**Background**
Wet benches in chip plants carry hot acids and ultrapure water in PFA tube. Where a 1 in supply feeds a 3/4 in branch, fitters need a straight reducing union that joins the two tubes end to end and can be opened for service.

**Goals**
- Join PFA tubes of 25.4 and 19.05 mm outside diameter on one axis. Both have a 1.57 mm nominal wall, 1.70 mm at most.
- Hold 4.5 bar at 24 °C and 1 bar at 150 °C, and pass a cold proof test at 6.5 bar.
- Keep the passage at least 14 mm wide. Lose no more than 0.02 bar at 20 l/min of water, in either direction.
- Let liquid creep no more than 1.5 mm outward from the bore into a joint.
- Open and close again on site. Tightening is by gloved hand, with 4 N m at most; one retightening after the first hot run is acceptable.

**Constraints**
- Liquids and fumes: HF, HCl, sulphuric acid, peroxide, ammonia, ultrapure water. Cleanliness to SEMI F57.
- Installed: at most 100 mm long, inside a 50 mm circle, 150 g. The tubes carry the fitting.
- Fitters have tube cutters, a tube heater and inch open spanners up to 1-5/8 in. Special forming tools may be supplied.
- 10,000 a year. Elbows and tees for the same tubes will follow and should share parts where they can.
- The maker is a fluid-handling firm with a cleanroom, machining, plastics moulding, welding and assembly, and suppliers of stock, seals, castings, sheet work and tooling.

# The design

**What the joint has to resist**

The liquids and 150 °C point to PFA for everything, the same material as the tubes. PFA is soft, with a cold yield of about 14 MPa, and it creeps. The joint must therefore work at low stress and allow retightening.

I size the fitting for 7.6 bar cold, which leaves some margin over the 6.5 bar proof test. If the seal's middle lies at a radius of 13 mm on the large end and 9.5 mm on the small one, pressure pulls the tubes off with 0.76 × π × 13² = 400 N and 0.76 × π × 9.5² = 215 N. The nuts must press harder than that, with no more than 4 N m from a hand.

**Getting hold of a soft tube**

Welding would seal well, but the joint could not be opened. A ring gripping the outside of a plain tube relies on friction against a wall that creeps, and it leaves a gap at the tube's cut end. A nose pushed into the tube as it comes seals nearer the bore but chokes it: with a 2.1 mm nose wall, the 15.9 mm bore of the small tube would shrink to 11.7 mm, against the 14 mm required.

So I flare the tube. The fitter heats its end and widens it on a mandrel into a cuff with a sloping shoulder. The cuff slides over a nose on the body, and a nut squeezes the slope onto a cone at the nose's tip. The nose can now be wider than the tube: 29 mm over a 22.2 mm bore, and 20.2 mm over a 16 mm bore. Both noses are also wider than their nuts' holes, 25.8 and 19.4 mm, so a cuff cannot pull through. No elastomer or metal is needed.

That gives three pieces: a body and two nuts. One nut blank for both ends would be simpler to stock, but a large nut weighs about 41 g and a small one about 23 g. The swap alone takes the fitting past 150 g, before the body's small thread grows to suit. I keep two sizes, and the elbows and tees can use both.

**The cone and its seat**

The sealing cone stands 55° from the axis. An axial force F then presses the tip inward with F/tan 55° = 0.70 F; at 30° it would be 1.73 F, on a tip that tapers to a narrow land. The nut's seat is parallel to the cone. A tight nut squeezes the large tube between radii of about 12.1 and 13.9 mm on the cone, so the seal starts 1.0 mm outside the bore. On the small end it starts 0.9 mm outside.

At 7.6 bar the hoop stress at the bore of the small nose is 0.76 × (10.1² + 8²)/(10.1² − 8²) = 3.3 MPa. The large nose sees 2.9 MPa. The thinner tips are backed by the squeezed tube.

**Threads that pass the flare**

Each nut must slip over its finished cuff. With a 1.70 mm wall the small cuff is 23.6 mm across. A 1-20 UNEF nut with crests at 24.25 mm clears it by 0.3 mm a side; the next size down, 15/16-20, has crests inside the cuff's diameter. The large end gets 1-7/16-12 UN with crests at 34.6 mm, 1.1 mm clear a side.

With dry friction of 0.2, the large nut's torque divides by about 7.8 mm of effective arm (0.3 for pitch, 4.1 for thread, 3.4 for seat). So 3.4 N m presses with 440 N. The small arm is about 5.5 mm, and 1.6 N m gives 290 N. Both exceed the end loads at 7.6 bar, but the large one by only 8%. At a friction of 0.25 it would press with just 350 N, so the friction has to be measured before release. The helix angles are about 1°, against a friction angle above 5°, so the nuts do not unwind by themselves.

Tight on tubes, the nuts overlap their threads by 16.0 and 12.6 mm, chamfers included, and stand 7.5 and 4.4 mm clear of the hexagon. That leaves travel for retightening.

**Body: too thick to mould here**

A 7.4 mm thick hexagon in the middle takes the spanner. At 36.4 mm across flats it fits a 1-7/16 in spanner. A 1-1/2 in one would put the corners beyond the 43 mm stock I want to use. Inside, a cone 7.5 mm long joins the bores.

Moulding is the obvious process at 10,000 a year, but our PFA mouldings are sound to walls of about 4 mm. The body has 7.1 mm under the large thread and 10 mm under the flats beside the small end. Coring these out would leave pockets that collect chemicals. I turn the body dry from extruded PFA tube, 43 mm outside and 15 mm inside, and then mill the hexagon. Only about a third of the stock stays in the piece; clean chips go back for remelting.

Turning takes two chuckings. The cone, nose, thread and bore of an end are cut in one, so they run true to each other. For the second, a split threaded bush holds the finished large end. The large thread runs out into a 32.5 mm neck; the small one pulls out 1 mm short of the hexagon.

**Nuts: moulded outside, cut inside**

The nuts' barrels are about 4 mm thick as moulded, and twelve ribs for the hand come free with the tool. Moulding the thread too would need an unscrewing core and a well-known shrinkage. An error of 1% on 36.5 mm is 0.37 mm, while the thread pair has only 0.14 mm of play on diameter. So each nut is moulded as a plain cup with 0.5° draft, then bored and threaded in one chucking. The 4.5 mm end wall, its corner, the barrel under the ribs and, with its boring allowance, the large nut's whole barrel go past the 4 mm that we know to be sound, so they need long packing and a trial moulding.

**Putting it together**

Tube stock and resin are bought. The fitters also need a flaring mandrel for each tube size, matched to the noses. All three pieces are trimmed, gauged, washed in ultrapure water and dried. The nuts are run on loosely, their seats still clear of the cones, and the fitting is bagged. On site the nuts go onto the tubes, the ends are flared and pushed home, and the nuts are tightened dry while a spanner holds the hexagon.

**Check against the brief**

- Tubes: met. The holes pass them with 0.4 and 0.35 mm of play, and 1.70 mm walls fit.
- Cold pressure and proof: to be tested. Freshly tightened, the nuts press with 440 and 290 N against 400 and 215 N at 7.6 bar, but creep will take some of that.
- 1 bar at 150 °C: to be tested, with the one retightening. First the small tip's hot yield and creep must be worked out: by the estimate below, a dry nut loads it to about 8 MPa.
- Passage: met, 16 mm in the body and 15.6 mm in a small tube with the thickest wall.
- Pressure loss: met. At 20 l/min the small bore runs at 1.7 m/s, a head of 0.014 bar, and the step between the bores costs about a quarter of that.
- Creep into the joint: met, 1.0 and 0.9 mm.
- Opening and closing: the nuts unscrew and the flares pull off; whether a used flare seals again is to be tested.
- Torque: 3.4 N m against the 4 N m allowed, if the friction of 0.2 is confirmed. That is 150 N at the ribs, so grip in wet gloves is to be tested. The small nut, at 1.6 N m, still needs a torque limiter.
- Size: met, 89.3 mm long when tight and 45.4 mm over the ribs.
- Mass: met, about 135 g (63 cm³ at 2.15 g/cm³).
- Spanner: met, 1-7/16 in.
- Liquids: met, with PFA throughout. SEMI F57 cleanliness is to be tested.
- Volume: not shown. 10,000 bodies a year are turned and 20,000 nuts bored and threaded; machine time and cost are still to be worked out.
- Shared parts: met by both nuts.

The weak spots are mostly the price of soft material. The margin on the large end is only 8% at 7.6 bar. If the threads are wet or greased and friction falls to 0.1, the same torques press nearly twice as hard; I estimate 15 MPa at the small tip, past yield, so no lubricant is allowed and wet joints must be dried before tightening. A hand that gives the small nut 4 N m does the same harm dry: 720 N, or about 19 MPa. That nut needs a torque limiter, which isn't in the model yet. The outer 0.5 mm of the small nut's 1.2 mm seat faces the rounded edge of the cone, so the inner part may carry about 6 MPa instead of the 3.7 MPa average. A scratched cone scraps the body. In a level line, the step between the bores holds back 3.1 mm of liquid on the large side, so the line must be flushed with water before the joint is opened.

design.py (build123d, millimetres) builds the pieces and their assembly, and ends with product, the parts list, where each made piece names the folder of its shop programs. Its other words: bodies: what moves as one, the first standing still; joints: a tree, each at 0 in the pose drawn; stops: copies that meet at the end of a range; order: each copy with the way it comes from, and how far; show: about six seconds of the product at work; stands: false if it is held, hung or bolted down; comes_out: pulls right out; yearly: how many are made in a year; spec: the ratings, loads, sizes and flows of such a product.

FILE: design.py
from dataclasses import dataclass
from math import radians, sin, tan

from build123d import *


INCH = 25.4
TUBE_WALL = 1.57  # standard-wall PFA tube
SQUEEZE = 0.15  # share of that wall by which a tight nut closes in; tube, nose and nut give together
ALLOWANCE = 0.07  # a male thread's whole form lies so far under its basic diameters, a nut's over: ASME B1.1 2A and 2B

# Body: turned and milled from tube, as its solid hexagon is too thick for this shop's moulding
HEX_AF = 36.4  # for a 1-7/16 in spanner
HEX_T = 7.4
HEX_FACE = HEX_T / 2
HEX_CORNER_R = 0.8
HEX_CHAMFER = 0.3
NECK_D, NECK_L = 32.5, 1.2  # the large thread runs out into it
RUN_OUT = 0.8  # pitches between a thread's end and the hexagon
ROOT_R = 0.4  # inside corners
CONE = 55  # sealing cone and the nut's seat, from the axis
CONE_RISE = 1 / tan(radians(CONE))
TIP_LAND = 0.5
TIP_BLEND_R = 1
BORE_EDGE_R = 0.2
REDUCER_L = 7.5  # cone between the bores, from the hexagon's middle

# Nuts: moulded, then bored and threaded, so that no fit depends on shrinkage
RIBS = 12
RIB_FLANK = 0.5  # each flank leans in so far
RIB_SHORT = 1.2  # from the ribs' ends to the end face
RIB_TURN = 3
NUT_END_R = 1.5
END_WALL = 4.5
LEAD_IN = 0.4  # at thread and tube hole
DRAFT = 0.5
SLOPE = tan(radians(DRAFT))


@dataclass
class End:
    """One flare connection: thread and nose of the body, and their nut. Places count from the hexagon's middle."""
    way: int
    thread: str
    thread_d: float
    pitch: float
    thread_l: float
    neck: bool
    nose_d: float
    nose_l: float
    bore: float
    nut_d: float
    nut_l: float
    nut_gap: float
    rib_w: float
    rib_h: float
    edge_r: float
    hole: float
    nut_thread_l: float
    nut_bore: float
    seat_w: float
    floor_r: float

    def __post_init__(self):
        self.male_r = (self.thread_d - ALLOWANCE) / 2
        self.female_r = (self.thread_d + ALLOWANCE) / 2
        self.thread_end = HEX_FACE + RUN_OUT * self.pitch
        self.shoulder = HEX_FACE + self.thread_l
        self.tip = self.shoulder + self.nose_l
        self.tip_r = self.bore / 2 + TIP_LAND
        self.mouth = HEX_FACE + self.nut_gap
        self.depth = self.nut_l - END_WALL
        self.seat_r = self.hole / 2 + self.seat_w
        # The nut's way to the bare cone, and its turn: down on that cone, tight on a tube, off its thread.
        way_down = self.mouth + self.depth - self.tip + (self.seat_r - self.tip_r) * CONE_RISE
        self.down = 360 * way_down / self.pitch
        self.tight = 360 * (way_down - TUBE_WALL * (1 - SQUEEZE) / sin(radians(CONE))) / self.pitch
        self.off = 360 * ((self.mouth - self.shoulder) / self.pitch - 1)


LARGE = End(
    way=1, thread="1-7/16-12 UN", thread_d=(1 + 7 / 16) * INCH, pitch=INCH / 12, neck=True,
    thread_l=23.5, nose_d=29, nose_l=18, bore=7 / 8 * INCH,  # takes flared 1 in tube
    nut_d=45.4, nut_l=38, nut_gap=11.5, rib_w=3.2, rib_h=1.4, edge_r=0.9, hole=25.8,  # passes 1 in tube
    nut_thread_l=20, nut_bore=34.6, seat_w=1.8, floor_r=1.5,
)
SMALL = End(
    way=-1, thread="1-20 UNEF", thread_d=INCH, pitch=INCH / 20, neck=False,
    thread_l=17, nose_d=20.2, nose_l=15, bore=16,  # takes flared 3/4 in tube
    nut_d=33.4, nut_l=32, nut_gap=9, rib_w=4.2, rib_h=1.1, edge_r=0.5,
    hole=19.4, nut_bore=24.25,  # pass 3/4 in tube, and its flare with a wall up to 1.7
    nut_thread_l=16, seat_w=1.2, floor_r=0.9,
)
AXIS_Z = LARGE.nut_d / 2


def corner(profile, r, z):
    return profile.vertices().sort_by_distance((r, z))[0]


def spigot_corners(end):
    """The outside of one end from its tip to the hexagon, as (radius, place, rounding)."""
    r, nose_r, neck_r = end.male_r, end.nose_d / 2, NECK_D / 2
    start = 0.8 * end.pitch  # chamfer to below the thread's root
    corners = [(end.tip_r, end.tip, 0), (nose_r, end.tip - (nose_r - end.tip_r) * CONE_RISE, TIP_BLEND_R),  # sealing cone
               (nose_r, end.shoulder, ROOT_R), (r - start, end.shoulder, 0), (r, end.shoulder - start, 0)]
    if end.neck:
        neck = HEX_FACE + NECK_L
        return corners + [(r, neck + r - neck_r, 0), (neck_r, neck, ROOT_R), (neck_r, HEX_FACE, ROOT_R)]
    return corners + [(r, HEX_FACE, ROOT_R)]


def spigot(end):
    """Sealing cone, nose, shoulder and thread, on a foot that lies inside the hexagon."""
    foot_r = HEX_AF / 2 - 2 * HEX_CHAMFER
    corners = spigot_corners(end)
    with BuildPart() as part:
        with BuildSketch(Plane.XZ) as profile:
            Polygon((0, end.tip), *[(r, z) for r, z, _ in corners], (foot_r, HEX_FACE), (foot_r, 0), (0, 0), align=None)
            for r, z, rounding in corners:
                if rounding:
                    fillet(corner(profile, r, z), rounding)
        revolve(axis=Axis.Z)
    return part.part


def make_body():
    with BuildPart() as body:
        with BuildSketch(Plane.XY.offset(-HEX_FACE)) as hexagon:
            RegularPolygon(HEX_AF / 2, 6, major_radius=False, rotation=30)
            fillet(hexagon.vertices(), HEX_CORNER_R)
        extrude(amount=HEX_T)
        chamfer(body.faces().filter_by(Axis.Z).edges(), HEX_CHAMFER)
        add(spigot(LARGE))
        add(spigot(SMALL), rotation=(180, 0, 0))
        # Each bore matches its tube's, and a cone joins them
        with BuildSketch(Plane.XZ):
            Polygon((0, -SMALL.tip), (SMALL.bore / 2, -SMALL.tip), (SMALL.bore / 2, 0),
                    (LARGE.bore / 2, REDUCER_L), (LARGE.bore / 2, LARGE.tip), (0, LARGE.tip), align=None)
        revolve(axis=Axis.Z, mode=Mode.SUBTRACT)
        tips = body.faces().sort_by(Axis.Z)
        fillet([tip.inner_wires()[0].edge() for tip in (tips[0], tips[-1])], BORE_EDGE_R)
    return body.part


def seat_corners(end):
    """A nut's inside from the chamber round the flare to the tube hole, as (radius, height, rounding)."""
    # The seat lies parallel to the sealing cone, on a solid end wall
    return [(end.nut_bore / 2, end.depth, end.floor_r), (end.seat_r, end.depth, 0),
            (end.hole / 2, end.depth + end.seat_w * CONE_RISE, 0)]


def ribbed_cup(end, inside):
    """A ribbed cap, standing on its mouth. Inside: the corners from the thread's lead-in to the tube's."""
    r = end.nut_d / 2 - end.rib_h
    corners = [(end.hole / 2 + LEAD_IN, end.nut_l, 0), (r - SLOPE * end.nut_l, end.nut_l, NUT_END_R),
               (r, 0, end.edge_r), (end.female_r + LEAD_IN, 0, 0), *inside]

    with BuildPart() as rib:
        with BuildSketch():
            top, foot = end.rib_w / 2 - RIB_FLANK, end.rib_w / 2 + RIB_FLANK
            Polygon((r - end.rib_h, -foot), (r + end.rib_h, -top), (r + end.rib_h, top), (r - end.rib_h, foot), align=None)
        extrude(amount=end.nut_l - RIB_SHORT, taper=DRAFT)
        fillet(rib.edges() - rib.faces().sort_by(Axis.X)[0].edges(), end.edge_r)

    with BuildPart() as part:
        with BuildSketch(Plane.XZ) as profile:
            Polygon(*[(x, z) for x, z, _ in corners], align=None)
            for x, z, rounding in corners:
                if rounding:
                    fillet(corner(profile, x, z), rounding)
        revolve(axis=Axis.Z)
        with PolarLocations(0, RIBS):
            add(rib.part)
    return part.part


def nut(end):
    crest_r = end.nut_bore / 2
    threaded = [(end.female_r, LEAD_IN, 0), (end.female_r, end.nut_thread_l, 0),
                (crest_r, end.nut_thread_l + end.female_r - crest_r, 0)]
    return ribbed_cup(end, [*threaded, *seat_corners(end), (end.hole / 2, end.nut_l - LEAD_IN, 0)])


def make_large_nut():
    return nut(LARGE)


def make_small_nut():
    return nut(SMALL)


def thread(end, male, start, stop):
    # Right-hand vee thread, drawn plain at its major diameter
    return {"male": male, "d": end.thread_d, "pitch": end.pitch, "from": [0, 0, start], "to": [0, 0, stop]}


def on_axis(end, place):
    return [end.way * place, 0, AXIS_Z]


if __name__ == "__main__":
    assembly = Compound(children=[
        Location((0, 0, AXIS_Z), (0, 90, 0)) * make_body(),  # Body-1
        Location((LARGE.mouth, 0, AXIS_Z), (0, 90, -RIB_TURN)) * make_large_nut(),  # Large nut-1
        Location((-SMALL.mouth, 0, AXIS_Z), (0, -90, 180 + RIB_TURN)) * make_small_nut(),  # Small nut-1
    ])

PFA = {"material": "PFA", "finish": "#e6e4e6 plastic"}  # natural PFA is milky and translucent
NUTS = [("large nut", "Large nut-1", LARGE), ("small nut", "Small nut-1", SMALL)]
RATED_BAR = 7.6  # at 24 C; 1.9 at 150 C, 1.4 at 175 C; the 1 in tube itself bears less

product = {
    "name": "PFA flare reducing union, 1 in x 3/4 in",
    "yearly": 10000,
    "pieces": {
        "Body": {"folder": "body", **PFA,
                 "threads": [thread(end, True, end.way * end.shoulder, end.way * end.thread_end) for end in (LARGE, SMALL)]},
        "Large nut": {"folder": "large_nut", **PFA, "threads": [thread(LARGE, False, 0, LARGE.nut_thread_l)]},
        "Small nut": {"folder": "small_nut", **PFA, "threads": [thread(SMALL, False, 0, SMALL.nut_thread_l)]},
    },
    "bodies": {"body": ["Body-1"], **{name: [copy] for name, copy, _ in NUTS}},
    "joints": [{"name": name, "type": "screw", "on": "body", "moves": name, "at": on_axis(end, end.mouth), "axis": [-end.way, 0, 0],
                "pitch": end.pitch, "range": [end.off, end.down], "comes_out": True} for name, _, end in NUTS],
    # Without tubes each nut ends on its bare cone; in use the flared tube stops it earlier.
    "stops": [{"joint": name, "at": end.down, "between": [copy, "Body-1"]} for name, copy, end in NUTS],
    # The nuts are screwed on along these ways
    "order": [{"put": ["Body-1"]}, *[{"put": [copy], "from": [end.way, 0, 0], "travel": end.nut_l} for _, copy, end in NUTS]],
    "show": [{"move": {"large nut": LARGE.off, "small nut": SMALL.off}, "seconds": 2},
             {"move": {"large nut": LARGE.tight}, "seconds": 2},
             {"move": {"small nut": SMALL.tight}, "seconds": 2}],
    "stands": False,  # it hangs in the user's tubes
    "spec": {
        "size": [LARGE.mouth + LARGE.nut_l + SMALL.mouth + SMALL.nut_l, LARGE.nut_d, LARGE.nut_d],
        "grams": 135,
        "mates": [["Body-1", "flare nose 1 in", on_axis(LARGE, LARGE.tip), [1, 0, 0]],
                  ["Body-1", "flare nose 3/4 in", on_axis(SMALL, SMALL.tip), [-1, 0, 0]],
                  ["Large nut-1", "flare nut hole 1 in", on_axis(LARGE, LARGE.mouth + LARGE.nut_l), [1, 0, 0]],
                  ["Small nut-1", "flare nut hole 3/4 in", on_axis(SMALL, SMALL.mouth + SMALL.nut_l), [-1, 0, 0]]],
        "wetted": ["Body-1"],
        "meets": ["HF", "HCl", "H2SO4", "H2O2", "NH4OH", "ultrapure water"],
        "bar": RATED_BAR,
        "range_c": [-40, 175],
        "flows": [{"of": "water", "bar": RATED_BAR, "in": on_axis(LARGE, LARGE.tip - 1), "out": on_axis(SMALL, SMALL.tip - 1), "bore": 15}],
        "loads": [{"in": "Body-1", "bar": RATED_BAR},
                  {"joint": "large nut", "newton_metres": 3.4}, {"joint": "small nut", "newton_metres": 1.6}],
    },
}
